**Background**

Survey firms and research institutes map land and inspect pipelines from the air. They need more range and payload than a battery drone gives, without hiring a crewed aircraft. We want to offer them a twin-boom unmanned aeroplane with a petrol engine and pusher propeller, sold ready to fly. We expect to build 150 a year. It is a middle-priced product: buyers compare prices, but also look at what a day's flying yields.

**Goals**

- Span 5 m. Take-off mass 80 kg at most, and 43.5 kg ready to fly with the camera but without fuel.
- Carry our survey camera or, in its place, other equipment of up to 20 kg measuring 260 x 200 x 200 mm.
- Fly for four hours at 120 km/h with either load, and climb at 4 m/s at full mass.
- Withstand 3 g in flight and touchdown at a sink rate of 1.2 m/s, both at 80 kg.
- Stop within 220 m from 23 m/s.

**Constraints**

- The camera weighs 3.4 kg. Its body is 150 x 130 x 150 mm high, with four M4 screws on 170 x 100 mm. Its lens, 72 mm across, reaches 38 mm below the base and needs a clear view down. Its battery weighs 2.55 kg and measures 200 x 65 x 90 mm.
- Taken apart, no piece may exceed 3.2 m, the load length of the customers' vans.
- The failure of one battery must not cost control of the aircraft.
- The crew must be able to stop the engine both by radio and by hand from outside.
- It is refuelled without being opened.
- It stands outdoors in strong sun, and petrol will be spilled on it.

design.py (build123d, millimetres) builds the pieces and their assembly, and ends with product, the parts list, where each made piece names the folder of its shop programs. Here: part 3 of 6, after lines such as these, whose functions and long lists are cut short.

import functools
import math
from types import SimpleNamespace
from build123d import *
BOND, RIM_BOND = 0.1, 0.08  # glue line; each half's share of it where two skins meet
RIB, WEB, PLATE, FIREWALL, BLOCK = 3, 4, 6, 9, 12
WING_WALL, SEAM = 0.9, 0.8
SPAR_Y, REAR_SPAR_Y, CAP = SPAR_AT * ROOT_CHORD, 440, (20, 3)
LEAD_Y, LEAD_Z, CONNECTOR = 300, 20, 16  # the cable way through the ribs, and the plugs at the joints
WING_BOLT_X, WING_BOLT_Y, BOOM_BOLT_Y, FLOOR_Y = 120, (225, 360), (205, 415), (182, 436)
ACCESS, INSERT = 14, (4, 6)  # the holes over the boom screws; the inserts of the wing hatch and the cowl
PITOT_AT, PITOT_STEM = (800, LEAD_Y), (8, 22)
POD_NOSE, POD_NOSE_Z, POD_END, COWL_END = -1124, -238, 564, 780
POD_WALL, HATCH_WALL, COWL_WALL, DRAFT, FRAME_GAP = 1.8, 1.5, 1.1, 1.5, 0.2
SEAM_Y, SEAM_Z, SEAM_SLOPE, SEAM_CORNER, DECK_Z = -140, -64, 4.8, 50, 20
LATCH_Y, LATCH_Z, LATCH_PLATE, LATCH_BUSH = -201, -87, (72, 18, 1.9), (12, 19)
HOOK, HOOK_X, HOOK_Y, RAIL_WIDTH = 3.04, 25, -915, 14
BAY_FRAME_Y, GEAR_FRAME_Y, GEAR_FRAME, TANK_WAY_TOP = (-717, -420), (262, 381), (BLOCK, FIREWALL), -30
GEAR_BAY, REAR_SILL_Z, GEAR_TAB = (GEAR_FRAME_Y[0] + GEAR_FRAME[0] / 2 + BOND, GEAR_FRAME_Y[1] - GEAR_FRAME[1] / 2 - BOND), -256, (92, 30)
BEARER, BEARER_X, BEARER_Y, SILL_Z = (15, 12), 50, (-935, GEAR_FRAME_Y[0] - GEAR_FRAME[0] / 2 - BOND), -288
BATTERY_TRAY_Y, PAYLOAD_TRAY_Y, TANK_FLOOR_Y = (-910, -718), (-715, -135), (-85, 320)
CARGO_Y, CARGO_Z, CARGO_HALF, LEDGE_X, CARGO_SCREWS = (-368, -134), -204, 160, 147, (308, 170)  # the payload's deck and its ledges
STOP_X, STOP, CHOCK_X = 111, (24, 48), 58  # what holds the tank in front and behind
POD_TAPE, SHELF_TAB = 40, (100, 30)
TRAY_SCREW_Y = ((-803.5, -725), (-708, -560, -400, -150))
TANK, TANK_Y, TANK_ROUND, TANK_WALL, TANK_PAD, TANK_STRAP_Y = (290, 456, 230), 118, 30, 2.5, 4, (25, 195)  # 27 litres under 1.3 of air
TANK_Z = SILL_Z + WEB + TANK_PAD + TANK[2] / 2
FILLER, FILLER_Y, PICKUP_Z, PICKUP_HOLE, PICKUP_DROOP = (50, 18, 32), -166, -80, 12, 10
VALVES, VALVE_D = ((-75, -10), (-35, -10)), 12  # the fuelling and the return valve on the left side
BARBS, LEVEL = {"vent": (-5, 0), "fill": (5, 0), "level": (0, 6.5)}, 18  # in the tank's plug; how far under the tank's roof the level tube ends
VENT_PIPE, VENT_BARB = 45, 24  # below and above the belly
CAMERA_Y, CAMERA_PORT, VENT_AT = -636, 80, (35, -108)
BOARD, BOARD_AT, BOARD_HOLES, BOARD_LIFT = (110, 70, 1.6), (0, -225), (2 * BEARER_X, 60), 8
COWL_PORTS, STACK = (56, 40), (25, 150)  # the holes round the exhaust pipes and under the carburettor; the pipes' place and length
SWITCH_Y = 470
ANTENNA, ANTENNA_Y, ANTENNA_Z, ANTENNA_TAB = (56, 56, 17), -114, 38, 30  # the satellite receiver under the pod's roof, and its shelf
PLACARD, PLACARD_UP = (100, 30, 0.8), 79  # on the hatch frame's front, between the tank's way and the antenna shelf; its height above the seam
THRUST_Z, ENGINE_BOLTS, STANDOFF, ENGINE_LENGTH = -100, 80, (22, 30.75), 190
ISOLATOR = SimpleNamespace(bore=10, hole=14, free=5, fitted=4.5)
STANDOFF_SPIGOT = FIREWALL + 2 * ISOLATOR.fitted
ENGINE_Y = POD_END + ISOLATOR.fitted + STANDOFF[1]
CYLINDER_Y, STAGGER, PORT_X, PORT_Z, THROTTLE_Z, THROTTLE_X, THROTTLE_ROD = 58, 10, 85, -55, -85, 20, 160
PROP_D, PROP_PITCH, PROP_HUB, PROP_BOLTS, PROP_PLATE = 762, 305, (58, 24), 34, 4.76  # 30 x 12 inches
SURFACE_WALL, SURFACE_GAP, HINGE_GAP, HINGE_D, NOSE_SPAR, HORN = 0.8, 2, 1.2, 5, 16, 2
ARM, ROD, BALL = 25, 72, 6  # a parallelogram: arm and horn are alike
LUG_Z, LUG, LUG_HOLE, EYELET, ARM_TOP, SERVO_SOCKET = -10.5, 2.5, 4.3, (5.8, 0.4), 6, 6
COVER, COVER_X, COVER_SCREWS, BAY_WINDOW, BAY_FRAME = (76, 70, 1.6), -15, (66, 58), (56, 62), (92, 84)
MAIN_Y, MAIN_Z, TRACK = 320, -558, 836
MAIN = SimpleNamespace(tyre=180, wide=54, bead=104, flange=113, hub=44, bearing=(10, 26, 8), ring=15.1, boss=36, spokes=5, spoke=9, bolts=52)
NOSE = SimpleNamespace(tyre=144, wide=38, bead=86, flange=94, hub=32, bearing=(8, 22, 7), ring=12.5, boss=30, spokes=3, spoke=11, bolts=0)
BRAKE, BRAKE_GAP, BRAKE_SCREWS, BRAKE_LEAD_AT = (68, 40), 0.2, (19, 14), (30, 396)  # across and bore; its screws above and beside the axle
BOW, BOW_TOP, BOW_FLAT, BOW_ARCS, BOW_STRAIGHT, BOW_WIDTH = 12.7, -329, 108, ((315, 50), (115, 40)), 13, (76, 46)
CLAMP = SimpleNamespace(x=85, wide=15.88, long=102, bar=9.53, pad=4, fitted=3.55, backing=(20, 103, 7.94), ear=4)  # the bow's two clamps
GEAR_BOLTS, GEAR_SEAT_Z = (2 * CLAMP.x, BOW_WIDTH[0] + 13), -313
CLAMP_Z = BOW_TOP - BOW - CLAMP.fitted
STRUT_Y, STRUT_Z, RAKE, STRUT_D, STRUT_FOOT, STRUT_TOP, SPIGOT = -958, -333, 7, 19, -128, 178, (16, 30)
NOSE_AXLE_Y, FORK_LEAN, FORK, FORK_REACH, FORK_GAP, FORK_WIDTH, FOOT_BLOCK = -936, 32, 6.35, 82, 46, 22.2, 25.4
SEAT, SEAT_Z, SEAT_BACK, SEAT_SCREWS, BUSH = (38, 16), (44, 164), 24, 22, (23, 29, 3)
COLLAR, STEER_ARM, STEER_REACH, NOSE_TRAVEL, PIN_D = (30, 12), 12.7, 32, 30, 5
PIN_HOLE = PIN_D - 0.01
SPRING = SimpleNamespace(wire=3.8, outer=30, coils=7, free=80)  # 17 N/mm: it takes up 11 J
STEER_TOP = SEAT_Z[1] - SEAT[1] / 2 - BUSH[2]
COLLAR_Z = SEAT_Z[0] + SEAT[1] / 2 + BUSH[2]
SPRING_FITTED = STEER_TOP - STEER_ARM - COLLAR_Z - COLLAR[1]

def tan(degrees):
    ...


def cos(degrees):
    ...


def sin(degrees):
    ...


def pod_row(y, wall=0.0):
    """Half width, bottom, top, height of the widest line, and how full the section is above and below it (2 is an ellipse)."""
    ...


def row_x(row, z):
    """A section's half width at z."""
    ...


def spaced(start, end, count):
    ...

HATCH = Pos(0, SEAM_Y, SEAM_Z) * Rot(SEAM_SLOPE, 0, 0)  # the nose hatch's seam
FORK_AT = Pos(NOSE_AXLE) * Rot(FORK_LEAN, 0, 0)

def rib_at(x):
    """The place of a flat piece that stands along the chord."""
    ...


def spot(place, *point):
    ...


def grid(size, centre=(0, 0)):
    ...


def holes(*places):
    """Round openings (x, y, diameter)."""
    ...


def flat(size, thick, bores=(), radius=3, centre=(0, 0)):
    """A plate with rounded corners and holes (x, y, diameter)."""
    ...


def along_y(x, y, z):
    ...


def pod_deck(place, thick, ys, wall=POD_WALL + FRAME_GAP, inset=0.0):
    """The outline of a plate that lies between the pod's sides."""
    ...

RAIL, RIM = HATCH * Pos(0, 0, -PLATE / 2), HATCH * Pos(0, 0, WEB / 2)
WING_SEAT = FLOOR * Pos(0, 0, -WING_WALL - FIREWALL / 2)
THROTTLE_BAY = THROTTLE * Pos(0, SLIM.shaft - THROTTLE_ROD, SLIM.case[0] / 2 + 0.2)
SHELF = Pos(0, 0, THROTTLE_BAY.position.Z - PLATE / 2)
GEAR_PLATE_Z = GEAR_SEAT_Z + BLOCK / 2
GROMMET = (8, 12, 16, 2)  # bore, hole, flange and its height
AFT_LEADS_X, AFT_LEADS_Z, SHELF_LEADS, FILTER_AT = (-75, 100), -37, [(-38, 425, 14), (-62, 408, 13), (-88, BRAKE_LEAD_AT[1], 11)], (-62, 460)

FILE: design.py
def make_gear_plate():
    """Its tabs lie beside the bow's screws, so that the frames' sills are hardly bent."""
    with BuildPart() as plate:
        with BuildSketch():
            with Locations((0, GEAR_BAY[0])):
                Rectangle(GEAR_BOLTS[0] + 60, GEAR_BAY[1] - GEAR_BAY[0], align=(Align.CENTER, Align.MIN))
            with Locations(*[(side * GEAR_TAB[0], GEAR_BAY[0] - GEAR_FRAME[0]) for side in (-1, 1)]):
                Rectangle(GEAR_TAB[1], GEAR_BAY[1] - GEAR_BAY[0] + sum(GEAR_FRAME), align=(Align.CENTER, Align.MIN))
            with Locations((0, sum(GEAR_BAY) / 2)):
                RectangleRounded(90, 72, 15, mode=Mode.SUBTRACT)
            add(holes(*[(x, y, 6.6) for x, y in grid(GEAR_BOLTS, (0, MAIN_Y))]), mode=Mode.SUBTRACT)
        extrude(amount=BLOCK / 2, both=True)
    return plate.part


def make_tank_chock():
    """Stands on the gear plate against the rear gear frame, and stops the tank behind."""
    front, back, foot = TANK_Y + TANK[1] / 2 + 2 * BOND, GEAR_BAY[1], GEAR_PLATE_Z + BLOCK / 2 + BOND
    with BuildPart() as chock:
        with BuildSketch():
            Polygon((front, foot), (back, foot), (back, REAR_SILL_Z), (front + 12, REAR_SILL_Z + 40), (front, REAR_SILL_Z + 40), align=None)
        extrude(amount=BLOCK / 2, both=True)
    return chock.part


CARGO_LEDGE, CARGO_DECK = Pos(0, 0, CARGO_Z - FIREWALL / 2), Pos(0, 0, CARGO_Z + PLATE / 2)
CARGO_HOLES = grid(CARGO_SCREWS, (0, sum(CARGO_Y) / 2))


def make_deck_ledge():
    """Bonded along the pod's side between two frames."""
    with BuildPart() as ledge:
        with BuildSketch():
            add(pod_deck(CARGO_LEDGE, FIREWALL, spaced(BAY_FRAME_Y[1] + PLATE / 2 + BOND, CARGO_Y[1] + 2.5, 6)))
            split(bisect_by=Plane.YZ.offset(LEDGE_X))
            add(holes(*[(x, y, T_NUTS[5][0]) for x, y in CARGO_HOLES if x > 0]), mode=Mode.SUBTRACT)
        extrude(amount=FIREWALL / 2, both=True)
    return ledge.part


def make_payload_deck():
    """Lies over the avionics, with 250 mm of height free above it and slots for the payload's straps."""
    middle = sum(CARGO_Y) / 2
    with BuildPart() as deck:
        add(flat((2 * CARGO_HALF, CARGO_Y[1] - CARGO_Y[0]), PLATE, [(x, y, 5.5) for x, y in CARGO_HOLES], 6, (0, middle)))
        with BuildSketch():
            with Locations((0, middle)):
                with GridLocations(80, 110, 4, 2):
                    RectangleRounded(8, 30, 3)
                with GridLocations(80, 190, 3, 2):
                    RectangleRounded(30, 8, 3)
        extrude(amount=PLATE, both=True, mode=Mode.SUBTRACT)
    return deck.part


def make_tank_stop():
    """Straddles the deck's rear edge and stops the tank in front: 620 N at 3 g go through the deck's four screws into the pod's sides."""
    front, back, z = CARGO_Y[1] - STOP[0], TANK_Y - TANK[1] / 2 - 2 * BOND, CARGO_DECK.position.Z
    with BuildPart() as stop:
        with BuildSketch():
            Polygon((front, z - 10), (back, z - STOP[1] / 2), (back, z + STOP[1] / 2), (front, z + 10), align=None)
            with Locations((CARGO_Y[1] + BOND, z)):
                Rectangle(2 * STOP[0], PLATE + 2 * BOND, align=(Align.MAX, Align.CENTER), mode=Mode.SUBTRACT)
        extrude(amount=BLOCK / 2, both=True)
    return stop.part


def make_wing_seat():
    """Bonded on both gear frames and to the firewall, whose top it holds. Beside the wing's screws its edges are bevelled and bonded to the sloping sides of the pod."""
    bevelled, clear = spaced(FLOOR_Y[0], GEAR_FRAME_Y[1], 9), spaced(GEAR_FRAME_Y[1], POD_END - FIREWALL - 0.5, 9)
    with BuildPart() as seat:
        loft([level * pod_deck(WING_SEAT * level, 0, bevelled) for level in (Pos(0, 0, -FIREWALL / 2), Pos(0, 0, FIREWALL / 2))], ruled=True)
        extrude(pod_deck(WING_SEAT, FIREWALL, clear, POD_WALL + 4 * FRAME_GAP), amount=FIREWALL / 2, both=True)
        with BuildSketch():
            add(holes(*[(x, y, 10) for x in (-WING_BOLT_X, WING_BOLT_X) for y in WING_BOLT_Y]))
            with Locations((0, sum(WING_BOLT_Y) / 2)):
                RectangleRounded(190, 170, 25)
            with Locations((0, SWITCH_Y + 3)):
                RectangleRounded(190, 140, 25)
        extrude(amount=FIREWALL / 2, both=True, mode=Mode.SUBTRACT)
    return seat.part


def make_engine_shelf():
    """Carries the throttle servo, the ignition, the brakes' controller and the fuel filter; its tabs hold the firewall."""
    bay = (THROTTLE_X + COVER_X, THROTTLE_BAY.position.Y)
    with BuildPart() as shelf:
        with BuildSketch():
            add(pod_deck(SHELF, PLATE, spaced(GEAR_FRAME_Y[1] + GEAR_FRAME[1] / 2 + BOND, POD_END - FIREWALL - BOND, 5)))
            with Locations((-SHELF_TAB[0], POD_END - BOND), (SHELF_TAB[0], POD_END - BOND)):
                Rectangle(SHELF_TAB[1], 2 * FIREWALL, align=(Align.CENTER, Align.MAX))
            with Locations((105, 500)):
                RectangleRounded(90, 70, 20, mode=Mode.SUBTRACT)
            with Locations(bay):
                RectangleRounded(*BAY_WINDOW, 2, mode=Mode.SUBTRACT)
            add(holes(*[(x, y, 1.6) for x, y in grid(COVER_SCREWS, bay)], *SHELF_LEADS), mode=Mode.SUBTRACT)
        extrude(amount=PLATE / 2, both=True)
    return shelf.part


def horseshoe(place, thick, wall, end):
    """A rim along the hatch's seam, solid at the nose."""
    front = HOOK_Y - 32
    ys = [front + (end - front) * t**2 for t in spaced(0, 1, 15)]
    inner = [HOOK_Y + 35 + (end + 5 - HOOK_Y - 35) * t**1.5 for t in spaced(0, 1, 11)]
    return pod_deck(place, thick, ys, wall) - pod_deck(place, thick, inner, wall, RAIL_WIDTH)


def make_hatch_rail():
    with BuildPart() as rail:
        with BuildSketch():
            add(horseshoe(RAIL, PLATE, POD_WALL + FRAME_GAP, -PLATE / 2 - BOND))
            with Locations((-HOOK_X, HOOK_Y - 5.5), (HOOK_X, HOOK_Y - 5.5)):
                Rectangle(6, 22, mode=Mode.SUBTRACT)
        extrude(amount=PLATE / 2, both=True)
    return rail.part


def make_hatch_rim():
    with BuildPart() as rim:
        with BuildSketch():
            add(horseshoe(RIM, WEB, HATCH_WALL + FRAME_GAP, -SEAM_CORNER + 4))
            with Locations((-HOOK_X, HOOK_Y), (HOOK_X, HOOK_Y)):
                Rectangle(HOOK + 0.2, 10.2, mode=Mode.SUBTRACT)
        extrude(amount=WEB / 2, both=True)
    return rim.part


def make_hatch_hook():
    """Drops through the rail and slides aft under it; its toe has a lead-in. It is bonded in with the hatch shut, which sets its play."""
    low = -PLATE - 0.15
    with BuildPart() as hook:
        with BuildSketch():
            Polygon((-5, WEB + 1), (-5, low - 8), (15, low - 8), (15, low - 2), (11, low), (5, low), (5, WEB + 1), align=None)
        extrude(amount=HOOK / 2, both=True)
    return hook.part


LATCH = Plane((row_x(pod_row(LATCH_Y), LATCH_Z + LATCH_PLATE[1] / 4) + 0.6, LATCH_Y, LATCH_Z), (0, cos(SEAM_SLOPE), sin(SEAM_SLOPE)), (1, 0, 0)).location
TONGUE, TONGUE_WIDE, TONGUE_LEG, TONGUE_FOOT = 2.28, 18, 15, 10
CLINCH = {3: (4.2, 6.3, 1.5), 5: (6.4, 8.7, 2)}  # hole, body and its height
CLINCH_HOLE = CLINCH[5][0]
TONGUE_UP = WEB + 2 * BOND - spot(HATCH.inverse() * LATCH, 0, 0, 0).Z


def make_latch_plate():
    return flat(LATCH_PLATE[:2], LATCH_PLATE[2], [(0, 0, 5.5), (-26, 0, 5), (26, 0, 5)], 5)


def make_latch_tongue():
    """Hangs from the hatch's rim; its clinch nut takes the latch screw."""
    with BuildPart() as tongue:
        with BuildSketch(Plane.ZY):
            with BuildLine():
                FilletPolyline((-TONGUE / 2, -TONGUE_FOOT), (-TONGUE / 2, TONGUE_UP + TONGUE / 2), (TONGUE_LEG, TONGUE_UP + TONGUE / 2), radius=1.5 * TONGUE)
            trace(line_width=TONGUE)
        extrude(amount=TONGUE_WIDE / 2, both=True)
        Cylinder(CLINCH_HOLE / 2, 20, mode=Mode.SUBTRACT)
    return tongue.part


def tube(outer, bore, length, edge=0.0):
    """A sleeve along z from 0, its edges broken by edge."""
    with BuildPart() as part:
        with BuildSketch():
            Circle(outer / 2)
            Circle(bore / 2, mode=Mode.SUBTRACT)
        extrude(amount=length)
        if edge:
            chamfer(part.edges().filter_by(GeomType.CIRCLE).group_by(SortBy.RADIUS)[-1], edge)
    return part.part


def make_latch_bush():
    return tube(LATCH_BUSH[0], 5.5, LATCH_BUSH[1], 0.5)


def make_cowl_block():
    """Its outer face is rounded to lie in the cowl's shoulder."""
    with BuildPart() as block:
        with BuildSketch():
            RectangleRounded(14, 18, 2, align=(Align.MAX, Align.CENTER))
            with Locations((-60, 0)):
                Circle(60, mode=Mode.INTERSECT)
        extrude(amount=BLOCK / 2, both=True)
        Cylinder(INSERT[0] / 2, 50, rotation=(0, 90, 0), mode=Mode.SUBTRACT)
    return block.part


BEARER_SCREW_Y = sorted([*TRAY_SCREW_Y[0], *TRAY_SCREW_Y[1], *[y for x, y in grid(BOARD_HOLES, BOARD_AT) if x > 0]])


def make_bearer():
    with BuildPart() as bearer:
        with Locations((0, sum(BEARER_Y) / 2, 0)):
            Box(BEARER[0], BEARER_Y[1] - BEARER_Y[0], BEARER[1])
        with Locations(*[(0, y, 0) for y in BEARER_SCREW_Y]):
            Cylinder(1, 2 * BEARER[1], mode=Mode.SUBTRACT)
    return bearer.part


STRAP = (20, 1.5)
# Size, place and how many lie on each other. With the camera they bring the centre of gravity to 35 % of the mean chord, and to 30 % with a full tank.
# They are charged in place or changed one at a time: any one may be out, or the camera, and the nose wheel still bears over 11 N with the hatch off.
PACKS = {"Flight battery": ((200, 90, 21), -855, 2), "Camera battery": ((200, 65, 90), -765, 1), "Ignition battery": ((76, 44, 44), -520, 1)}
CAMERA, CAMERA_SCREWS, CAMERA_FLANGE = (150, 130, 150), (170, 100), 4
T_NUTS = {4: (5.5, 13, 3.8), 5: (6.5, 15, 6), 8: (10, 22, 9)}  # barrel, flange, length


def tray(ys, width, screws, bores=(), slots=()):
    with BuildPart() as part:
        add(flat((width, ys[1] - ys[0]), WEB, [*[(x, y, 3.2) for x in (-BEARER_X, BEARER_X) for y in screws], *bores], 12, (0, sum(ys) / 2)))
        for x, y, wide, long in slots:
            with BuildSketch():
                with Locations((x, y)):
                    RectangleRounded(wide, long, min(wide, long) / 4)
            extrude(amount=WEB, both=True, mode=Mode.SUBTRACT)
    return part.part


def strap_slots(ys):
    return [(0, y + side * (size[1] / 2 + 1), STRAP[0] + 4, 4) for size, y, _ in PACKS.values() if ys[0] < y < ys[1] for side in (-1, 1)]


def make_battery_tray():
    return tray(BATTERY_TRAY_Y, 210, TRAY_SCREW_Y[0], slots=strap_slots(BATTERY_TRAY_Y))


def make_payload_tray():
    bores = [(0, CAMERA_Y, CAMERA_PORT), *[(x, y, T_NUTS[4][0]) for x, y in grid(CAMERA_SCREWS, (0, CAMERA_Y))], *[(x, y, 3.2) for x, y in grid(BOARD_HOLES, BOARD_AT)]]
    return tray(PAYLOAD_TRAY_Y, 230, TRAY_SCREW_Y[1], bores, strap_slots(PAYLOAD_TRAY_Y))


def make_tank_floor():
    return tray(TANK_FLOOR_Y, 230, (), slots=[(0, TANK_Y + y, 70, 105) for y in (-125, 0, 125)])


def make_tank_pad():
    return flat((220, TANK[1] - 2 * TANK_ROUND), TANK_PAD, radius=10)


def tank_body(wall=0.0):
    with BuildPart() as body:
        Box(*(size - 2 * wall for size in TANK))
        fillet(body.edges(), TANK_ROUND - wall)
        with BuildSketch(Plane.XY.offset(TANK[2] / 2 - 10)):
            with Locations((0, FILLER_Y)):
                Circle(FILLER[0] / 2 - wall)
        extrude(amount=FILLER[1] + 10 - wall)
        root, end = body.edges().filter_by(GeomType.CIRCLE).filter_by(lambda edge: edge.is_closed).sort_by(Axis.Z)[-2:]
        fillet(end, 4 - wall)
        fillet(root, 4 + wall)
    return body.part


def make_tank():
    """Filled and emptied from outside, through the fuelling valve. It is full when fuel runs back to the can from the return valve; 4.5 % of air then remain, for 45 K of warming."""
    with BuildPart() as tank:
        add(tank_body() - tank_body(TANK_WALL))
        with Locations((0, FILLER_Y, TANK[2] / 2 + FILLER[1])):
            Cylinder(FILLER[2] / 2, 12, mode=Mode.SUBTRACT)
        with Locations((0, TANK[1] / 2, PICKUP_Z)):
            Cylinder(PICKUP_HOLE / 2, 12, rotation=(90, 0, 0), mode=Mode.SUBTRACT)
    return tank.part


def make_power_board():
    with BuildPart() as board:
        with BuildSketch():
            RectangleRounded(*BOARD[:2], 3)
            with Locations(*grid(BOARD_HOLES)):
                Circle(1.6, mode=Mode.SUBTRACT)
        extrude(amount=BOARD[2])
    return board.part


def standoff_profile():
    """From the spigot's end to the face under the engine, which lies at z = 0."""
    r, spigot, end = STANDOFF[0] / 2, ISOLATOR.bore / 2, STANDOFF[1] + STANDOFF_SPIGOT
    return [(spigot - 0.4, end), (spigot, end - 0.4), (spigot, STANDOFF[1]), (r - 0.5, STANDOFF[1]), (r, STANDOFF[1] - 0.5), (r, 0.5), (r - 0.5, 0)]


def make_engine_standoff():
    """Its spigot passes both isolators, so the screw clamps metal and squeezes the rubber by 10 %."""
    profile = standoff_profile()
    return revolved([(3.3, 0), (3.3, profile[0][1]), *profile])


def bolt_circle(d, count):
    return [(d / 2 * cos(360 * k / count), d / 2 * sin(360 * k / count)) for k in range(count)]


def make_propeller_plate():
    with BuildPart() as plate:
        with BuildSketch():
            Circle(PROP_HUB[0] / 2 - 2)
            add(holes((0, 0, 10.3), *[(x, y, 5.5) for x, y in bolt_circle(PROP_BOLTS, 6)]), mode=Mode.SUBTRACT)
        extrude(amount=PROP_PLATE)
    return plate.part


# ---------------------------------------------------------------- landing gear
def bow_path():
    """Half the bow from the middle outward: (length along its middle plane, point on its top, angle turned), by stretches."""
    point, angle, run, stretches = Vector(0, 0, BOW_TOP), 0, 0, []
    for radius, turn, straight in ((0, 0, BOW_FLAT), (*BOW_ARCS[0], 0), (0, 0, BOW_STRAIGHT), (*BOW_ARCS[1], 0)):
        rows = []
        for t in spaced(0, 1, 9 if turn else 2):
            a = angle + turn * t
            step = Vector(sin(a) - sin(angle), 0, cos(a) - cos(angle)) * radius + Vector(cos(a), 0, -sin(a)) * straight * t
            rows.append((run + t * (straight + math.radians(turn) * (radius - BOW / 2)), point + step, a))
        run, point, angle = rows[-1]
        stretches.append(rows)
    return stretches


BOW_RUN, BOW_FOOT, _ = bow_path()[-1][-1]
BOW_X = BOW_FOOT.X


def bow_width(run):
    return BOW_WIDTH[0] + (BOW_WIDTH[1] - BOW_WIDTH[0]) * max(run - BOW_FLAT, 0) / (BOW_RUN - BOW_FLAT)


def brake_screws():
    """In a main wheel's frame, whose x points down."""
    return [(-BRAKE_SCREWS[0], side * BRAKE_SCREWS[1]) for side in (-1, 1)]


def bow_middle():
    """Seen from above; its four ears stand inside the saddles' legs and keep it centred."""
    end = CLAMP.x - CLAMP.wide / 2 - 0.5
    with BuildSketch() as middle:
        Rectangle(2 * BOW_FLAT, BOW_WIDTH[0])
        with Locations((8 - end, 0), (end - 8, 0)):
            Rectangle(16, BOW_WIDTH[0] + 2 * CLAMP.ear)
        fillet(middle.vertices().filter_by(lambda v: abs(v.X) < CLAMP.x and abs(v.Y) < BOW_WIDTH[0] / 2 + 1), 1.5)
    return middle.face()


def make_gear_bow():
    """A flat spring that tapers toward the axles, with no hole where it bends. The rated landing gives 245 MPa and 42 mm of sink."""
    with BuildPart() as bow:
        extrude(Plane.XY.offset(BOW_TOP) * bow_middle(), amount=BOW, dir=(0, 0, -1))
        for rows in bow_path()[1:]:
            wires = [Plane(point, (0, 1, 0), (cos(a), 0, -sin(a))) * Pos(0, -BOW / 2) * Wire.make_rect(bow_width(run), BOW) for run, point, a in rows]
            add(Solid.make_loft(wires))
        with BuildSketch(Plane.YZ.offset(BOW_X)):
            with Locations((0, MAIN_Z)):
                Rectangle(BOW_WIDTH[1], BOW_FOOT.Z - MAIN_Z, align=(Align.CENTER, Align.MIN))
                Circle(BOW_WIDTH[1] / 2)
                Circle(5.05, mode=Mode.SUBTRACT)
                with Locations(*[(y, -x) for x, y in brake_screws()]):
                    Circle(2.25, mode=Mode.SUBTRACT)
        extrude(amount=-BOW)
        mirror(about=Plane.YZ)
    return bow.part


def clamp_screws():
    return [(0, side * GEAR_BOLTS[1] / 2) for side in (-1, 1)]


def make_gear_saddle():
    """Stands under the gear plate astride the bow. The screws draw the bar against its legs, which squeezes both pads by 11 %; the bow rocks between them by up to 2.6 degrees."""
    with BuildPart() as saddle_block:
        with BuildSketch():
            with Locations((0, CLAMP_Z)):
                Rectangle(CLAMP.long, GEAR_SEAT_Z - CLAMP_Z, align=(Align.CENTER, Align.MIN))
                RectangleRounded(BOW_WIDTH[0] + 0.6, 2 * (BOW + 2 * CLAMP.fitted), 0.8, mode=Mode.SUBTRACT)
        extrude(amount=CLAMP.wide / 2, both=True)
        with Locations(*[(y, GEAR_SEAT_Z, 0) for _, y in clamp_screws()]):
            Cylinder(3.3, 80, rotation=(90, 0, 0), mode=Mode.SUBTRACT)
    return saddle_block.part


def make_gear_pad():
    return flat((CLAMP.wide, BOW_WIDTH[0] - 2), CLAMP.pad, radius=1)


def make_gear_clamp_bar():
    return flat((CLAMP.wide, CLAMP.long), CLAMP.bar, [(x, y, 6.6) for x, y in clamp_screws()])


def make_gear_backing_plate():
    """Bonded on the gear plate and tapped M6: wheel drag pulls 1.8 kN on a screw, which it spreads over the wood at 2 MPa."""
    return flat(CLAMP.backing[:2], CLAMP.backing[2], [(x, y, 6) for x, y in clamp_screws()])


def revolved(profile):
    """A round piece about z from its half section (radius, z)."""
    with BuildPart() as part:
        with BuildSketch(Plane.XZ):
            Polygon(*profile, align=None)
        revolve(axis=Axis.Z)
    return part.part


RIM_WALL, FLANGE, SPOKE_WEB = 3, 4, 8


def hub_bore(wheel):
    """The half section of a hub's bore, from its middle out. The bearing's seat is M7."""
    seat, half = wheel.bearing[1] / 2 - 0.005, wheel.hub / 2
    return [(wheel.bearing[1] / 2 - 2, half - wheel.bearing[2]), (seat, half - wheel.bearing[2]), (seat, half - 0.5), (seat + 0.5, half)]


def spoke_window(wheel):
    with BuildSketch() as window:
        Circle(wheel.bead / 2 - RIM_WALL - 1)
        Circle(wheel.boss / 2 + 1, mode=Mode.SUBTRACT)
        for side in (-1, 1):
            with Locations(Rot(0, 0, side * 180 / wheel.spokes) * Pos(0, side * (wheel.tyre / 2 - wheel.spoke / 2))):
                Rectangle(2 * wheel.tyre, wheel.tyre, mode=Mode.SUBTRACT)
        fillet(window.vertices().filter_by(lambda v: abs(v.Y) > 0.1), 4.5)
    return window.sketch


def hub_screws(wheel):
    """One through each spoke holds the brake's armature."""
    return [(-x, y) for x, y in bolt_circle(wheel.bolts, wheel.spokes)] if wheel.bolts else []

def hub(wheel):
    half = wheel.hub / 2
    rim = [(wheel.flange / 2 - 0.5, half), (wheel.flange / 2, half - 0.5), (wheel.flange / 2, half - FLANGE), (wheel.bead / 2, half - FLANGE)]
    side = hub_bore(wheel) + rim
    with BuildPart() as part:
        add(revolved(side + [(r, -z) for r, z in side[::-1]]))
        with BuildSketch(Plane.XY.offset(SPOKE_WEB / 2), Plane.XY.offset(-half)):
            Circle(wheel.bead / 2 - RIM_WALL)
            Circle(wheel.boss / 2, mode=Mode.SUBTRACT)
        extrude(amount=half - SPOKE_WEB / 2, mode=Mode.SUBTRACT)
        for k in range(wheel.spokes):
            extrude(Rot(0, 0, 360 * k / wheel.spokes) * spoke_window(wheel), amount=half, both=True, mode=Mode.SUBTRACT)
        for place in hub_screws(wheel):
            with Locations(place):
                Cylinder(1.6, wheel.hub, mode=Mode.SUBTRACT)
    return part.part


def make_main_hub():
    return hub(MAIN)


def make_nose_hub():
    return hub(NOSE)


def bearing_spacer(wheel):
    """Between the inner rings."""
    return tube(wheel.bearing[0] + 4, wheel.bearing[0] + 0.2, wheel.hub - 2 * wheel.bearing[2], 0.3)


def make_main_bearing_spacer():
    return bearing_spacer(MAIN)


def make_nose_bearing_spacer():
    return bearing_spacer(NOSE)


FITTING = TRACK / 2 - MAIN.hub / 2 - BOW_X
FITTING_FLANGE = (58, 6)
FITTING_PROFILE = [(7, FITTING), (7, FITTING_FLANGE[1]), *[(FITTING_FLANGE[0] / 2 - r, z) for r, z in ((1, FITTING_FLANGE[1]), (0, FITTING_FLANGE[1] - 1), (0, 0.5), (0.5, 0))]]
AXLE_HEAD = 5
MAIN_GRIP, NOSE_GRIP = MAIN.hub + FITTING + BOW, FORK_GAP + 2 * FORK


def make_axle_fitting():
    """Its boss centres the brake's magnet."""
    with BuildPart() as fitting:
        add(revolved([(5.05, 0), (5.05, FITTING), *FITTING_PROFILE]))
        with Locations(*brake_screws()):
            Cylinder(2.25, 2 * FITTING, mode=Mode.SUBTRACT)
    return fitting.part


def make_fork_spacer():
    return tube(12, 8.2, (FORK_GAP - NOSE.hub) / 2, 0.3)


def axle_profile(d, grip):
    """From the threaded end to the head, which lies at z = 0. The journal is 0.01 under the bearings' bore; the thread is the next size down. The bar is bought quenched and tempered."""
    thread, end = d - 2, grip + d + 4
    return [(thread / 2 - 0.8, end), (thread / 2, end - 0.8), (thread / 2, grip - 1), (d / 2 - 0.5, grip - 1), (d / 2 - 0.005, grip - 1.5), (d / 2 - 0.005, 0), (d / 2 + 2.5, 0), (d / 2 + 2.5, -AXLE_HEAD)]


def axle(d, grip):
    profile = axle_profile(d, grip)
    with BuildPart() as part:
        add(revolved([(0, profile[0][1]), *profile, (0, -AXLE_HEAD)]))
        with Locations(*[(side * (d / 2 + 1.5 + 5), 0, -AXLE_HEAD / 2) for side in (-1, 1)]):
            Box(10, 30, AXLE_HEAD, mode=Mode.SUBTRACT)
    return part.part


def make_main_axle():
    return axle(MAIN.bearing[0], MAIN_GRIP)


def make_nose_axle():
    return axle(NOSE.bearing[0], NOSE_GRIP)


STRUT_PLAY, FOOT_SCREW_Z = 0.1, STRUT_FOOT - SPIGOT[1] / 2
STEER_PIN_Z, COLLAR_PIN_Z = STEER_TOP - STEER_ARM / 2, COLLAR_Z + COLLAR[1] / 2


def strut_profile():
    r, spigot, end = (STRUT_D - STRUT_PLAY) / 2, SPIGOT[0] / 2 - 0.015, STRUT_FOOT - SPIGOT[1]
    return [(spigot - 0.8, end), (spigot, end + 0.8), (spigot, STRUT_FOOT - 0.5), (spigot + 0.5, STRUT_FOOT), (r, STRUT_FOOT), (r, STRUT_TOP - 1), (r - 1, STRUT_TOP)]


def make_nose_strut():
    """The steering arm's pin runs in its slot, whose ends stop the spring's travel. Both pins are pressed in on the bench, before the leg goes into the pod."""
    profile = strut_profile()
    with BuildPart() as strut:
        add(revolved([(0, profile[0][1]), *profile, (0, STRUT_TOP)]))
        with BuildSketch(Plane.XZ):
            with Locations((0, STEER_PIN_Z - NOSE_TRAVEL / 2)):
                SlotCenterToCenter(NOSE_TRAVEL, PIN_D + 0.1, 90)
            with Locations((0, COLLAR_PIN_Z)):
                Circle(PIN_HOLE / 2)
        extrude(amount=STRUT_D, both=True, mode=Mode.SUBTRACT)
        with Locations((0, 0, FOOT_SCREW_Z)):
            Cylinder(2.55, STRUT_D, rotation=(0, 90, 0), mode=Mode.SUBTRACT)
    return strut.part


def seat_outline():
    with BuildSketch() as outline:
        Circle(SEAT[0] / 2)
        Rectangle(SEAT[0], SEAT_BACK, align=(Align.CENTER, Align.MIN))
    return outline.sketch


SEAT_THREAD = 11


def make_strut_seat():
    """Its screws are tightened with the strut in place; the play in their holes lines the bushes up and sets the end float."""
    with BuildPart() as seat:
        extrude(seat_outline(), amount=SEAT[1] / 2, both=True)
        Cylinder(BUSH[0] / 2, SEAT[1], mode=Mode.SUBTRACT)
        with Locations(*[Pos(side * SEAT_SCREWS / 2, SEAT_BACK, 0) * Rot(90, 0, 0) for side in (-1, 1)]):
            Cylinder(2.5, 2 * SEAT_THREAD, mode=Mode.SUBTRACT)
            Cylinder(2.1, 2 * (SEAT_THREAD + 2.5), mode=Mode.SUBTRACT)
    return seat.part


def bush_profile():
    """Pressed into its seat, 0.05 tight."""
    r = BUSH[0] / 2 + 0.025
    return [(r - 0.5, SEAT[1]), (r, SEAT[1] - 0.5), (r, 0), (BUSH[1] / 2, 0), (BUSH[1] / 2, -BUSH[2])]


def make_strut_bush():
    return revolved([(STRUT_D / 2, -BUSH[2]), (STRUT_D / 2, SEAT[1]), *bush_profile()])


def make_strut_collar():
    with BuildPart() as collar:
        add(tube(COLLAR[0], STRUT_D, COLLAR[1], 0.5))
        with Locations((0, 0, COLLAR[1] / 2)):
            Cylinder(PIN_HOLE / 2, 2 * COLLAR[0], rotation=(90, 0, 0), mode=Mode.SUBTRACT)
    return collar.part


def steering_arm_outline():
    with BuildSketch() as outline:
        Circle(COLLAR[0] / 2)
        with Locations((STEER_REACH / 2, 0)):
            SlotCenterToCenter(STEER_REACH, 10)
        fillet(outline.vertices().filter_by(lambda v: abs(v.X) < COLLAR[0] / 2 and 4 < abs(v.Y) < 6), 8)
    return outline.sketch


def make_steering_arm():
    with BuildPart() as arm:
        extrude(steering_arm_outline(), amount=STEER_ARM / 2, both=True)
        Cylinder(STRUT_D / 2, STEER_ARM, mode=Mode.SUBTRACT)
        Cylinder(PIN_HOLE / 2, 2 * COLLAR[0], rotation=(90, 0, 0), mode=Mode.SUBTRACT)
        with Locations((STEER_REACH, 0, 0)):
            Cylinder(1.5, STEER_ARM, mode=Mode.SUBTRACT)
    return arm.part


def make_strut_spring():
    return tube(SPRING.outer, SPRING.outer - 2 * SPRING.wire, SPRING_FITTED)


FORK_SCREWS, FORK_THREAD, FORK_BEND, FOOT_BACK, FOOT_FRONT = 12, 12, 12, 13, -58
CROWN = rib_at(0).inverse() * FORK_AT * Pos(0, 0, FORK_REACH + FORK)
FOOT_EYES = [(-22, STRUT_FOOT - 20, 13), (FOOT_FRONT + 10, STRUT_FOOT - 7, 5)]


def foot_block_outline():
    """Seen from the side: a boss under the strut, a lug in front, and a stem that slopes back to the fork."""
    front, back = (spot(CROWN, 0, side * 10, 0) for side in (-1, 1))
    knee = (FOOT_BACK, back.Y + (back.X - FOOT_BACK) / tan(FORK_LEAN))
    lug = (front.X - (STRUT_FOOT - 14 - front.Y) * tan(FORK_LEAN), STRUT_FOOT - 14)
    with BuildSketch() as outline:
        Polygon((FOOT_BACK, STRUT_FOOT), (FOOT_FRONT, STRUT_FOOT), (FOOT_FRONT, lug[1]), lug, (front.X, front.Y), (back.X, back.Y), knee, align=None)
        fillet(outline.vertices().filter_by(lambda v: v.X < FOOT_FRONT + 1), 5)
        fillet(outline.vertices().filter_by(lambda v: min((Vector(v.X, v.Y) - Vector(p)).length for p in (knee, lug)) < 0.1), 6)
    return outline.sketch


def make_foot_block():
    with BuildPart() as block:
        extrude(foot_block_outline() - holes(*FOOT_EYES, (0, FOOT_SCREW_Z, 5.1)), amount=FOOT_BLOCK / 2, both=True)
        with Locations(Pos(0, STRUT_FOOT, 0) * Rot(90, 0, 0)):
            Cylinder(SPIGOT[0] / 2, 2 * (SPIGOT[1] + 1), mode=Mode.SUBTRACT)
            Cone(SPIGOT[0] / 2 + 0.6, SPIGOT[0] / 2 - 1, 1.6, align=(Align.CENTER, Align.CENTER, Align.MIN), mode=Mode.SUBTRACT)
        with Locations(*[CROWN * Pos(side * FORK_SCREWS / 2, 0, 0) for side in (-1, 1)]):
            Cylinder(2.5, 2 * FORK_THREAD, mode=Mode.SUBTRACT)
            Cylinder(2.1, 2 * (FORK_THREAD + 2.5), mode=Mode.SUBTRACT)
    return block.part


def make_nose_fork():
    with BuildPart() as fork:
        with BuildSketch(Plane.XZ):
            RectangleRounded(FORK_GAP + 2 * FORK, 2 * (FORK_REACH + FORK), FORK_BEND + FORK)
            RectangleRounded(FORK_GAP, 2 * FORK_REACH, FORK_BEND, mode=Mode.SUBTRACT)
        extrude(amount=FORK_WIDTH / 2, both=True)
        with BuildSketch(Plane.YZ):
            Rectangle(FORK_WIDTH, 2 * FORK_REACH, align=(Align.CENTER, Align.MIN))
            Circle(FORK_WIDTH / 2)
            Circle(4.05, mode=Mode.SUBTRACT)
        extrude(amount=FORK_GAP, both=True, mode=Mode.INTERSECT)
        with Locations(*[(side * FORK_SCREWS / 2, 0, FORK_REACH) for side in (-1, 1)]):
            Cylinder(2.75, 4 * FORK, mode=Mode.SUBTRACT)
    return fork.part


# ---------------------------------------------------------------- bought parts
HEADS = {"ISO4762": {3: (5.5, 3, 2.5), 4: (7, 4, 3), 5: (8.5, 5, 4), 6: (10, 6, 5), 8: (13, 8, 6)}, "ISO7380": {3: (5.7, 1.65, 2), 4: (7.6, 2.2, 2.5), 5: (9.5, 2.75, 3), 8: (14, 4.4, 5)}, "TAPPING": {2.2: (4.2, 1.83, 0), 2.9: (5.5, 2.41, 0)}}
NUTS = {3: (5.5, 2.4, 4), 5: (8, 4.7, 6.2), 6: (10, 5.2, 7), 8: (13, 6.8, 9.2)}
WASHERS = {5: (5.3, 10, 1), 6: (6.4, 12, 1.6), 8: (8.4, 16, 1.6)}
LARGE_WASHERS = {6: (6.6, 22, 2), 8: (8.4, 24, 2)}


@functools.cache
def make_screw(standard, d, length):
    head, high, key = HEADS[standard][d]
    r, tip = head / 2, (0.1 * d, 0.8 * d) if standard == "TAPPING" else (0.38 * d, 0.12 * d)
    crown = {"ISO4762": [(r, 0.9 * high), (0.9 * r, high)], "ISO7380": [(r, 0.15 * high), (0.9 * r, 0.4 * high), (0.7 * r, 0.72 * high), (0.4 * r, high)], "TAPPING": [(r, 0.58 * high), (0.66 * r, high)]}[standard]
    with BuildPart() as screw:
        add(revolved([(0, -length), (tip[0], -length), (d / 2, tip[1] - length), (d / 2, 0), (r, 0), *crown, (0, high)]))
        with BuildSketch(Plane.XY.offset(high)):
            if key:
                RegularPolygon(key / 2, 6, major_radius=False)
            else:
                Rectangle(0.55 * head, 0.13 * head)
                Rectangle(0.13 * head, 0.55 * head)
        extrude(amount=-0.55 * high, mode=Mode.SUBTRACT)
    return screw.part


def make_locknut(d):
    flats, body, high = NUTS[d]
    with BuildPart() as nut:
        with BuildSketch():
            RegularPolygon(flats / 2, 6, major_radius=False)
        extrude(amount=body)
        Cylinder(0.45 * flats, high, align=(Align.CENTER, Align.CENTER, Align.MIN))
        Cylinder(d / 2, 2 * high, mode=Mode.SUBTRACT)
    return nut.part


def make_washer(bore, outer, thick):
    return tube(outer, bore, thick)


def make_insert():
    return revolved([(1.5, -INSERT[1]), (INSERT[0] / 2, -INSERT[1]), (INSERT[0] / 2, 0), (1.5, 0)])


def make_clinch_nut(d):
    hole, body, high = CLINCH[d]
    return revolved([(d / 2, -0.9), (hole / 2, -0.9), (hole / 2, 0), (body / 2, 0), (body / 2, high), (d / 2, high)])


def make_t_nut(d):
    barrel, flange, long = T_NUTS[d]
    return revolved([(d / 2, -long), (barrel / 2, -long), (barrel / 2, 0), (flange / 2, 0), (flange / 2, 1.2), (d / 2, 1.2)])


def make_dowel():
    r, long = PIN_D / 2, COLLAR[0]
    return revolved([(0, 0), (r - 0.5, 0), (r, 0.5), (r, long - 0.5), (r - 0.5, long), (0, long)])


def make_inner_ring(wheel):
    return tube(wheel.ring, wheel.bearing[0], wheel.bearing[2])


def make_outer_ring(wheel):
    return tube(wheel.bearing[1], wheel.ring + 0.2, wheel.bearing[2], 0.3)


def make_tyre(wheel):
    """Its bead is 2.5 % under the rim."""
    r, seat, flange, half = wheel.tyre / 2, 0.975 * wheel.bead / 2, wheel.flange / 2 + 0.5, wheel.hub / 2 - FLANGE
    with BuildPart() as tyre:
        with BuildSketch(Plane.XZ):
            with BuildLine():
                Polyline((flange, half), (seat, half), (seat, -half), (flange, -half))
                wall = [(flange, half), ((flange + r) / 2 - 2, wheel.wide / 2), (r - 0.1 * wheel.wide, 0.34 * wheel.wide)]
                Spline(*[(x, -z) for x, z in wall], (r, 0), *wall[::-1])
            make_face()
            with Locations(*[(r, k * wheel.wide / 7) for k in (-1.5, -0.5, 0.5, 1.5)]):
                Rectangle(6, 1.5, mode=Mode.SUBTRACT)
        revolve(axis=Axis.Z)
    return tyre.part


MAGNET_Z = (FITTING_FLANGE[1] - FITTING - MAIN.hub / 2, -SPOKE_WEB / 2 - 5)


def make_brake_magnet():
    """In the wheel's frame: a coil behind a friction face, round the hub's boss."""
    (outer, inner), (back, face) = (d / 2 for d in BRAKE), MAGNET_Z
    with BuildPart() as magnet:
        add(revolved([(7.05, back), (outer - 0.5, back), (outer, back + 0.5), (outer, face), (inner, face), (inner, back + 3), (7.05, back + 3)]))
        with Locations(*[(x, y, back) for x, y in brake_screws()]):
            Cylinder(2, 24, mode=Mode.SUBTRACT)
    return magnet.part


def make_brake_armature():
    """A steel disc on a flat spring, which lifts it off the magnet."""
    with BuildPart() as armature:
        with BuildSketch(Plane.XY.offset(-SPOKE_WEB / 2)):
            Circle(BRAKE[0] / 2)
            Circle(BRAKE[1] / 2, mode=Mode.SUBTRACT)
            with Locations(*hub_screws(MAIN)):
                Circle(1.5, mode=Mode.SUBTRACT)
        extrude(amount=MAGNET_Z[1] + BRAKE_GAP + SPOKE_WEB / 2)
    return armature.part


def make_carbon_strip(length):
    with BuildPart() as strip:
        Box(length, *CAP)
    return strip.part


def make_hinge_half(moving):
    """A pinned hinge point: the pin lies along x, the fixed shank runs forward."""
    r = HINGE_D / 2 - 0.05
    with BuildPart() as half:
        Sphere(r - 0.05, rotation=(0, 90, 0))
        with Locations((0, 1.6 if moving else -1.6, 0)):
            Box(1.8 if moving else 4, 3.2, 2.2)
        if moving:
            Box(1.8, 10, 10, mode=Mode.INTERSECT)
            Cylinder(0.83, 5, rotation=(0, 90, 0), mode=Mode.SUBTRACT)
        else:
            Box(1.9, 5.4, 6, mode=Mode.SUBTRACT)
            Cylinder(0.8, 3, rotation=(0, 90, 0))
        with BuildSketch(Plane.XZ.offset(-3.1 if moving else 3.1)):
            Circle(r)
        extrude(amount=-17 if moving else 17)
    return half.part


def make_servo(servo):
    """The output shaft points along z from the top of the gear cap; the socket is in the end face under it."""
    wide, long, high = servo.case
    with BuildPart() as case:
        with BuildSketch(Plane.XY.offset(-high)):
            with Locations((0, servo.shaft)):
                RectangleRounded(wide, long, 1.5)
        extrude(amount=high - 2.5)
        with BuildSketch(Plane.XY.offset(LUG_Z)):
            with Locations((0, servo.shaft)):
                RectangleRounded(wide - 1, servo.lugs, 2)
            with Locations(*grid(servo.holes, (0, servo.shaft))):
                Circle(LUG_HOLE / 2, mode=Mode.SUBTRACT)
        extrude(amount=LUG)
        Cylinder(6.5, 3, align=(Align.CENTER, Align.CENTER, Align.MAX))
        Cylinder(3, 16, mode=Mode.SUBTRACT)
        with Locations((0, servo.shaft - long / 2, SERVO_SOCKET - high)):
            Box(8, 8, 4, mode=Mode.SUBTRACT)
    return case.part


def make_servo_eyelet():
    """Centres the screw in the lug's standard hole; its flange is the screw's washer."""
    r = LUG_HOLE / 2 - 0.05
    return revolved([(1.15, 0.2 - LUG), (r, 0.2 - LUG), (r, 0), (EYELET[0] / 2, 0), (EYELET[0] / 2, EYELET[1]), (1.15, EYELET[1])])


def make_servo_output():
    """25-tooth spline, 5.9 across, tapped M3."""
    return revolved([(0, -7.95), (2.95, -7.95), (2.95, 4), (1.5, 4), (1.5, -3), (0, -3)])


def make_servo_arm(reach, boss):
    with BuildPart() as arm:
        with BuildSketch(Plane.XY.offset(2)):
            with Locations((reach / 2, 0)):
                SlotCenterToCenter(reach, 7)
            Circle(boss)
            with Locations((0, 0), (reach, 0)):
                Circle(1.5, mode=Mode.SUBTRACT)
        extrude(amount=ARM_TOP - 2)
        Cylinder(1.6, 20, mode=Mode.SUBTRACT)
        Cylinder(2.95, 8, mode=Mode.SUBTRACT)
    return arm.part


def make_link_ball():
    with BuildPart() as ball:
        Sphere(BALL / 2)
        Cylinder(2.1, BALL)
        Cylinder(1.52, BALL, mode=Mode.SUBTRACT)
    return ball.part


def make_ball_link():
    """Its shank, tapped M3, runs along x."""
    with BuildPart() as link:
        Cylinder(4.6, 3.4)
        with BuildSketch(Plane.YZ.offset(4)):
            Circle(2.6)
        extrude(amount=14)
        Sphere(BALL / 2 + 0.04, mode=Mode.SUBTRACT)
        with BuildSketch(Plane.YZ.offset(7)):
            Circle(1.5)
        extrude(amount=11, mode=Mode.SUBTRACT)
    return link.part


def make_turnbuckle(centres):
    with BuildPart() as rod:
        Cylinder(1.5, centres - 18, rotation=(0, 90, 0))
        with BuildSketch(Plane.YZ):
            RegularPolygon(2, 6, major_radius=False)
        extrude(amount=3, both=True)
    return rod.part


# The engine's frame: z along the crankshaft from the mounting face aft, x through the cylinders, y down
ENGINE = Pos(0, ENGINE_Y, THRUST_Z) * Rot(-90, 0, 0)
HUB_FLANGE, PORT_SCREWS = 14, 60


def make_engine():
    with BuildPart() as engine:
        with BuildSketch():
            Circle(42)
            for angle in (45, -45):
                SlotCenterToCenter(ENGINE_BOLTS * math.sqrt(2), 17, angle)
            with Locations(*grid((ENGINE_BOLTS, ENGINE_BOLTS))):
                Circle(3, mode=Mode.SUBTRACT)
        extrude(amount=13)
        add(revolved([(0, 12), (40, 12), (40, 104), (27, 122), (21, ENGINE_LENGTH - HUB_FLANGE - 6), (0, ENGINE_LENGTH - HUB_FLANGE - 6)]))
        for side in (-1, 1):
            z = CYLINDER_Y + side * STAGGER
            barrel = [(0, 30), (36, 30), (36, 46), (31, 46)]
            for k, r in enumerate((40, 44, 46, 46, 46, 46, 45, 43, 39, 34)):
                barrel += [(30, 54 + 8 * k), (r, 54 + 8 * k), (r, 56 + 8 * k), (30, 56 + 8 * k)]
            add(Plane((0, 0, z), z_dir=(side, 0, 0)) * revolved([*barrel, (26, 134), (0, 134)]))
            add(Plane((side * 130, 0, z), z_dir=(side, 0, -0.35)) * revolved([(0, 0), (8, 0), (8, 14), (10, 14), (10, 36), (0, 36)]))  # spark plug and cap
            with Locations((side * PORT_X, -PORT_Z, z)):
                Box(PORT_SCREWS + 12, 30, 26, align=(Align.CENTER, Align.MAX, Align.CENTER))
                with Locations((-PORT_SCREWS / 2, 0, 0), (PORT_SCREWS / 2, 0, 0)):
                    Cylinder(2.5, 26, rotation=(90, 0, 0), mode=Mode.SUBTRACT)
                Box(34, 12, 16, mode=Mode.SUBTRACT)
        with Locations((0, 36, CYLINDER_Y)):  # reed block and carburettor
            Box(56, 16, 56, align=(Align.CENTER, Align.MIN, Align.CENTER))
            Box(2 * THROTTLE_X, 72, 38, align=(Align.CENTER, Align.MIN, Align.CENTER))
        add(Plane((0, 108, CYLINDER_Y), z_dir=(0, 1, 0)) * revolved([(0, -1), (15, -1), (15, 8), (20, 16), (18, 16), (12, 4), (0, 4)]))
        with Locations((THROTTLE_X, -THROTTLE_Z, CYLINDER_Y)):
            Cylinder(3.03, 50, rotation=(0, 90, 0), mode=Mode.SUBTRACT)
        with Locations((0, 0, 110)):
            Cylinder(10.03, 90, align=(Align.CENTER, Align.CENTER, Align.MIN), mode=Mode.SUBTRACT)
    return engine.part


def make_crankshaft():
    """With the propeller hub: a 10 mm pilot and six M5 holes."""
    face = ENGINE_LENGTH
    with BuildPart() as crank:
        add(revolved([(0, 110.05), (10, 110.05), (10, face - HUB_FLANGE - 5.9), (20, face - HUB_FLANGE - 5.9), (24, face - HUB_FLANGE), (24, face), (4.98, face), (4.98, face + 27), (4.2, face + 28), (0, face + 28)]))
        with Locations(*[(x, y, face) for x, y in bolt_circle(PROP_BOLTS, 6)]):
            Cylinder(2.5, 2 * (HUB_FLANGE - 0.5), mode=Mode.SUBTRACT)
    return crank.part


def make_throttle_lever():
    with BuildPart() as lever:
        with BuildSketch(Plane.XY.offset(2)):
            with Locations((ARM / 2, 0)):
                SlotCenterToCenter(ARM, 8)
            with Locations((ARM, 0)):
                Circle(1.5, mode=Mode.SUBTRACT)
        extrude(amount=ARM_TOP - 2)
        add(revolved([(0, -24.95), (3, -24.95), (3, 0.05), (4, 0.05), (4, 2), (0, 2)]))
    return lever.part


def make_muffler():
    """Under the exhaust port, in the engine's frame; its pipe points down and ends outside the cowl."""
    with BuildPart() as muffler:
        with Locations((0, 2.5, 0)):
            Box(PORT_SCREWS + 12, 5, 26)
            with Locations((-PORT_SCREWS / 2, 0, 0), (PORT_SCREWS / 2, 0, 0)):
                Cylinder(2.75, 5, rotation=(90, 0, 0), mode=Mode.SUBTRACT)
        with Locations((0, 10, 0)):
            Box(36, 14, 22)
        add(Pos(0, 33) * revolved([(0, -40), (19, -40), (23, -35), (23, 55), (19, 60), (0, 60)]))
        add(along_y(0, 33, STACK[0]) * revolved([(0, 0), (10, 0), (10, STACK[1]), (9, STACK[1]), (9, 25), (0, 25)]))
    return muffler.part


def make_propeller():
    """It turns right-handed about z and throws the air along +z."""
    wires = []
    for r, chord, thick in ((18, 38, 0.5), (55, 44, 0.36), (110, 58, 0.2), (180, 64, 0.14), (250, 57, 0.11), (320, 42, 0.09), (365, 27, 0.08), (PROP_D / 2, 12, 0.1)):
        twist = min(math.degrees(math.atan(PROP_PITCH / (2 * math.pi * r))), 12 + 0.25 * r)
        back = [(chord * (0.5 * cos(a) - 0.05), -chord * thick * sin(a) * (0.55 + 0.2 * cos(a)) * (1.3 if a < 180 else 0.4)) for a in range(0, 360, 30)]
        wires.append(Plane.YZ.offset(r) * Pos(0, PROP_HUB[1] / 2 + 3) * Rot(0, 0, -twist) * Wire([Edge.make_spline(back, periodic=True)]))
    blade = Solid.make_loft(wires)
    with BuildPart() as propeller:
        Cylinder(PROP_HUB[0] / 2, PROP_HUB[1], align=(Align.CENTER, Align.CENTER, Align.MIN))
        add([blade, Rot(0, 0, 180) * blade])
        with Locations((0, 0, PROP_HUB[1]), (0, 0, -10)):
            Cylinder(PROP_HUB[0] / 2 + 1, 10, align=(Align.CENTER, Align.CENTER, Align.MIN), mode=Mode.SUBTRACT)
        extrude(holes((0, 0, 10), *[(x, y, 5.2) for x, y in bolt_circle(PROP_BOLTS, 6)]), amount=PROP_HUB[1], mode=Mode.SUBTRACT)
    return propeller.part


# Cased units: size, corner radius, sockets and place
UNITS = {
    "Ignition module": ((56, 76, 26), 3, 4, (-125, 490)),
    "Remote ignition switch": ((44, 22, 10), 2, 4, (125, 412)),
    "Brake controller": ((44, 22, 10), 2, 3, (-130, 412)),
    "Flight controller": ((68, 92, 24), 4, 8, (0, -345)),
    "Radio receiver": ((30, 52, 15), 2, 1, (-85, -345)),
    "Telemetry radio": ((32, 58, 14), 2, 1, (85, -345)),
}
FUSE = (36, 16, 14)
FUSES = [("Flight fuse", -80, -440), ("Flight fuse", 80, -440), ("Camera fuse", -80, -520), ("Small fuse", 80, -520)]
MODULE, MODULE_AT = (46, 24, 14), [(-82, -400), (82, -400)]


def socket_places(size, sockets):
    return [(size[0] / (sockets + 0.6) * (k - (sockets - 1) / 2), size[1] / 2 - 7, size[2]) for k in range(sockets)]


def make_unit(size, radius=3, sockets=0):
    """A cased unit that stands on z = 0, with a row of sockets in its top."""
    with BuildPart() as unit:
        Box(*size, align=(Align.CENTER, Align.CENTER, Align.MIN))
        fillet(unit.edges().filter_by(Axis.Z), radius)
        chamfer(unit.edges().group_by(Axis.Z)[-1], 1)
        for place in socket_places(size, sockets):
            with Locations(place):
                Box(min(size[0] / (sockets + 0.6) - 2, 14), 7, 8, mode=Mode.SUBTRACT)
    return unit.part


def make_satellite_receiver():
    """Its antenna looks up through the plastic roof, above payload and spar; its socket is in the side."""
    with BuildPart() as receiver:
        add(make_unit(ANTENNA, 16))
        with Locations((-ANTENNA[0] / 2, 0, 6)):
            Box(8, 14, 7, mode=Mode.SUBTRACT)
    return receiver.part


def make_placard():
    """Gives the least load for an empty tank, with which the centre of gravity lies no further aft than 35 % of the mean chord."""
    return flat(PLACARD[:2], PLACARD[2])


def make_survey_camera():
    """It looks down through the tray and the belly."""
    with BuildPart() as camera:
        add(make_unit(CAMERA, 12, 3))
        add(Pos(0, 0, CAMERA_FLANGE / 2) * flat((CAMERA_SCREWS[0] + 16, CAMERA_SCREWS[1] + 16), CAMERA_FLANGE, [(x, y, 4.5) for x, y in grid(CAMERA_SCREWS)], 6))
        add(revolved([(0, 1), (34, 1), (34, -20), (36, -22), (36, -38), (32, -38), (28, -33), (0, -35)]))
    return camera.part


def make_strap(pack):
    """Round a battery, or a stack of them, and its tray, standing on y = 0."""
    size, _, count = PACKS[pack]
    wide, high, radius = size[1], count * size[2] + WEB, 0.1
    with BuildPart() as strap:
        with BuildSketch():
            with Locations((0, high / 2)):
                RectangleRounded(wide + 2 * STRAP[1], high + 2 * STRAP[1], radius + STRAP[1])
                RectangleRounded(wide, high, radius, mode=Mode.SUBTRACT)
        extrude(amount=STRAP[0] / 2, both=True)
    return strap.part


def make_tank_strap():
    """Round the tank, its floor and the bearers; it is bonded under them, so that it stays when it is opened."""
    def loop(grow):
        with BuildSketch() as outline:
            top, low = TANK_Z + TANK[2] / 2, SILL_Z - BEARER[1]
            side = [(BEARER_X + BEARER[0] / 2, low), (116, SILL_Z - 0.5), (TANK[0] / 2, SILL_Z + 22), (TANK[0] / 2, top)]
            Polygon(*side, *[(-x, z) for x, z in side[::-1]], align=None)
            fillet(outline.vertices().group_by(Axis.Y)[-1], TANK_ROUND)
            if grow:
                offset(amount=grow)
        return outline.sketch

    with BuildPart() as strap:
        extrude(loop(STRAP[1]) - loop(0), amount=STRAP[0] / 2, both=True)
    return strap.part


def make_grommet():
    """A flanged sleeve, 3 % over its hole."""
    bore, sleeve, flange, high = GROMMET[0] / 2, 1.03 * GROMMET[1] / 2, GROMMET[2] / 2, GROMMET[3]
    return revolved([(bore, -FIREWALL), (sleeve - 0.7, -FIREWALL), (sleeve, 1 - FIREWALL), (sleeve, 0), (flange, 0), (flange - 1, high), (bore + 1, high), (bore, 0)])


def make_isolator():
    """One of a pair, as moulded; its sleeve is 3 % over the hole."""
    bore, sleeve, flange, long = ISOLATOR.bore / 2, 1.03 * ISOLATOR.hole / 2, STANDOFF[0] / 2, FIREWALL / 2 - 0.2
    return revolved([(bore, -long), (sleeve - 0.7, -long), (sleeve, 1 - long), (sleeve, 0), (flange, 0), (flange, ISOLATOR.free), (bore, ISOLATOR.free)])


def make_access_plug():
    """A lip behind the skin keeps it in."""
    r = ACCESS / 2
    return revolved([(0, 0.7), (r + 0.5, 0.7), (r + 1.8, 0.1), (r + 0.1, 0.1), (r + 0.1, -WING_WALL - 0.3), (r + 0.6, -WING_WALL - 0.4), (r - 0.4, -4), (r - 1.6, -4), (r - 1.6, -1), (0, -1)])


def make_filler_cap():
    """An expanding plug with three barbs: the vent at the very top, the dip tube that fills the tank from its floor, and the level tube that ends the filling."""
    lows = {"vent": -12, "fill": 10 - TANK[2] - FILLER[1], "level": -FILLER[1] - TANK_WALL - LEVEL}
    with BuildPart() as cap:
        add(revolved([(0, -12), (15, -12), (15, -10), (11, -10), (11, 0), (21, 0), (21, 7), (19, 9), (0, 9)]))
        for name, (x, y) in BARBS.items():
            r = 2.5 if name == "vent" else 3
            with Locations((x, y, 19)):
                Cylinder(r, 19 - lows[name], align=(Align.CENTER, Align.CENTER, Align.MAX))
                Cylinder(r - 1, 19 - lows[name], align=(Align.CENTER, Align.CENTER, Align.MAX), mode=Mode.SUBTRACT)
    return cap.part


def make_vent_valve():
    """Its flange bears on the belly at z = 0, and its pipe ends in free air. It lets air in as the fuel is used, and out above 50 mbar."""
    return revolved([(1.5, -VENT_PIPE), (3, -VENT_PIPE), (3, -18), (6, -15), (6, -1.5), (9, -1.5), (9, 0), (3.9, 0), (3.9, 12), (2.5, 14), (2.5, VENT_BARB), (1.5, VENT_BARB)])


def make_fuelling_valve():
    """Its flange bears on the skin at z = 0; it shuts itself when the pump's nozzle is drawn."""
    r = VALVE_D / 2
    return revolved([(0, -30), (3, -30), (3, -20), (r - 1, -20), (r - 1, -11), (r, -11), (r, 0), (9, 0), (9, 1.5), (8, 2.5), (3.5, 2.5), (3.5, -6), (0, -6)])


def make_filler_seal():
    """As expanded; the neck squeezes it by 14 %."""
    r = FILLER[2] / 2 + 0.8
    return revolved([(10.8, -10), (r - 1.8, -10), (r, -7), (r, 0), (10.8, 0)])


def make_fuel_pickup():
    """A barb, and a weighted felt filter on a soft tube, as it lies on the tank's floor."""
    with BuildPart() as pickup:
        add(revolved([(1.5, -8), (3.5, -8), (3.5, 3), (5, 3), (5, 4.5), (2.5, 4.5), (2.5, 14), (1.5, 14)]))
        add(Pos(0, 0, -8) * Rot(PICKUP_DROOP, 0, 0) * revolved([(1.4, -142), (4.5, -142), (4.5, -117), (2.5, -117), (2.5, 1), (1.4, 1)]))
    return pickup.part


def make_pickup_grommet():
    """Squeezed by 15 % between the pickup and the hole; its lip snaps behind the wall."""
    r = PICKUP_HOLE / 2
    return revolved([(3.5, -7), (r - 0.5, -7), (r + 1.2, -TANK_WALL - 0.5), (r + 0.45, -TANK_WALL - 0.3), (r + 0.45, 0), (r + 3, 0), (r + 3, 3), (3.5, 3)])


def make_fuel_filter():
    with BuildPart() as body:
        add(Plane((0, 0, 8), z_dir=(0, 1, 0)) * revolved([(1.5, -26), (2.5, -26), (2.5, -16), (7, -14), (7, 14), (2.5, 16), (2.5, 26), (1.5, 26)]))
        Box(14, 14, 3, align=(Align.CENTER, Align.CENTER, Align.MIN))
    return body.part


def make_joint_connector(plug):
    """The two mate as a joint closes; the plug's nose has 0.5 of float, so it takes none of the joint's load."""
    r = CONNECTOR / 2
    if plug:
        return revolved([(0, -8), (4.5, -8), (5.5, -6.5), (5.5, SEAM), (r, SEAM), (r, 16), (0, 16)])
    return revolved([(0, -18), (r, -18), (r, 0), (6, 0), (6, -9), (0, -9)])


def make_pitot():
    """Its stem passes the wing's floor at z = 0, and takes the hose inside."""
    with BuildPart() as pitot:
        with Locations((0, 0, PITOT_STEM[1])):
            Cylinder(PITOT_STEM[0] / 2, PITOT_STEM[1] + 37, align=(Align.CENTER, Align.CENTER, Align.MAX))
        add(Plane((0, 0, -33), z_dir=(0, -1, 0)) * revolved([(0, 0), (3, 0), (3, 95), (1.5, 100), (0.8, 100), (0.8, 80), (0, 80)]))
        with Locations((0, 0, -WING_WALL - BOND)):
            Cylinder(11, 1.5, align=(Align.CENTER, Align.CENTER, Align.MAX))
    return pitot.part
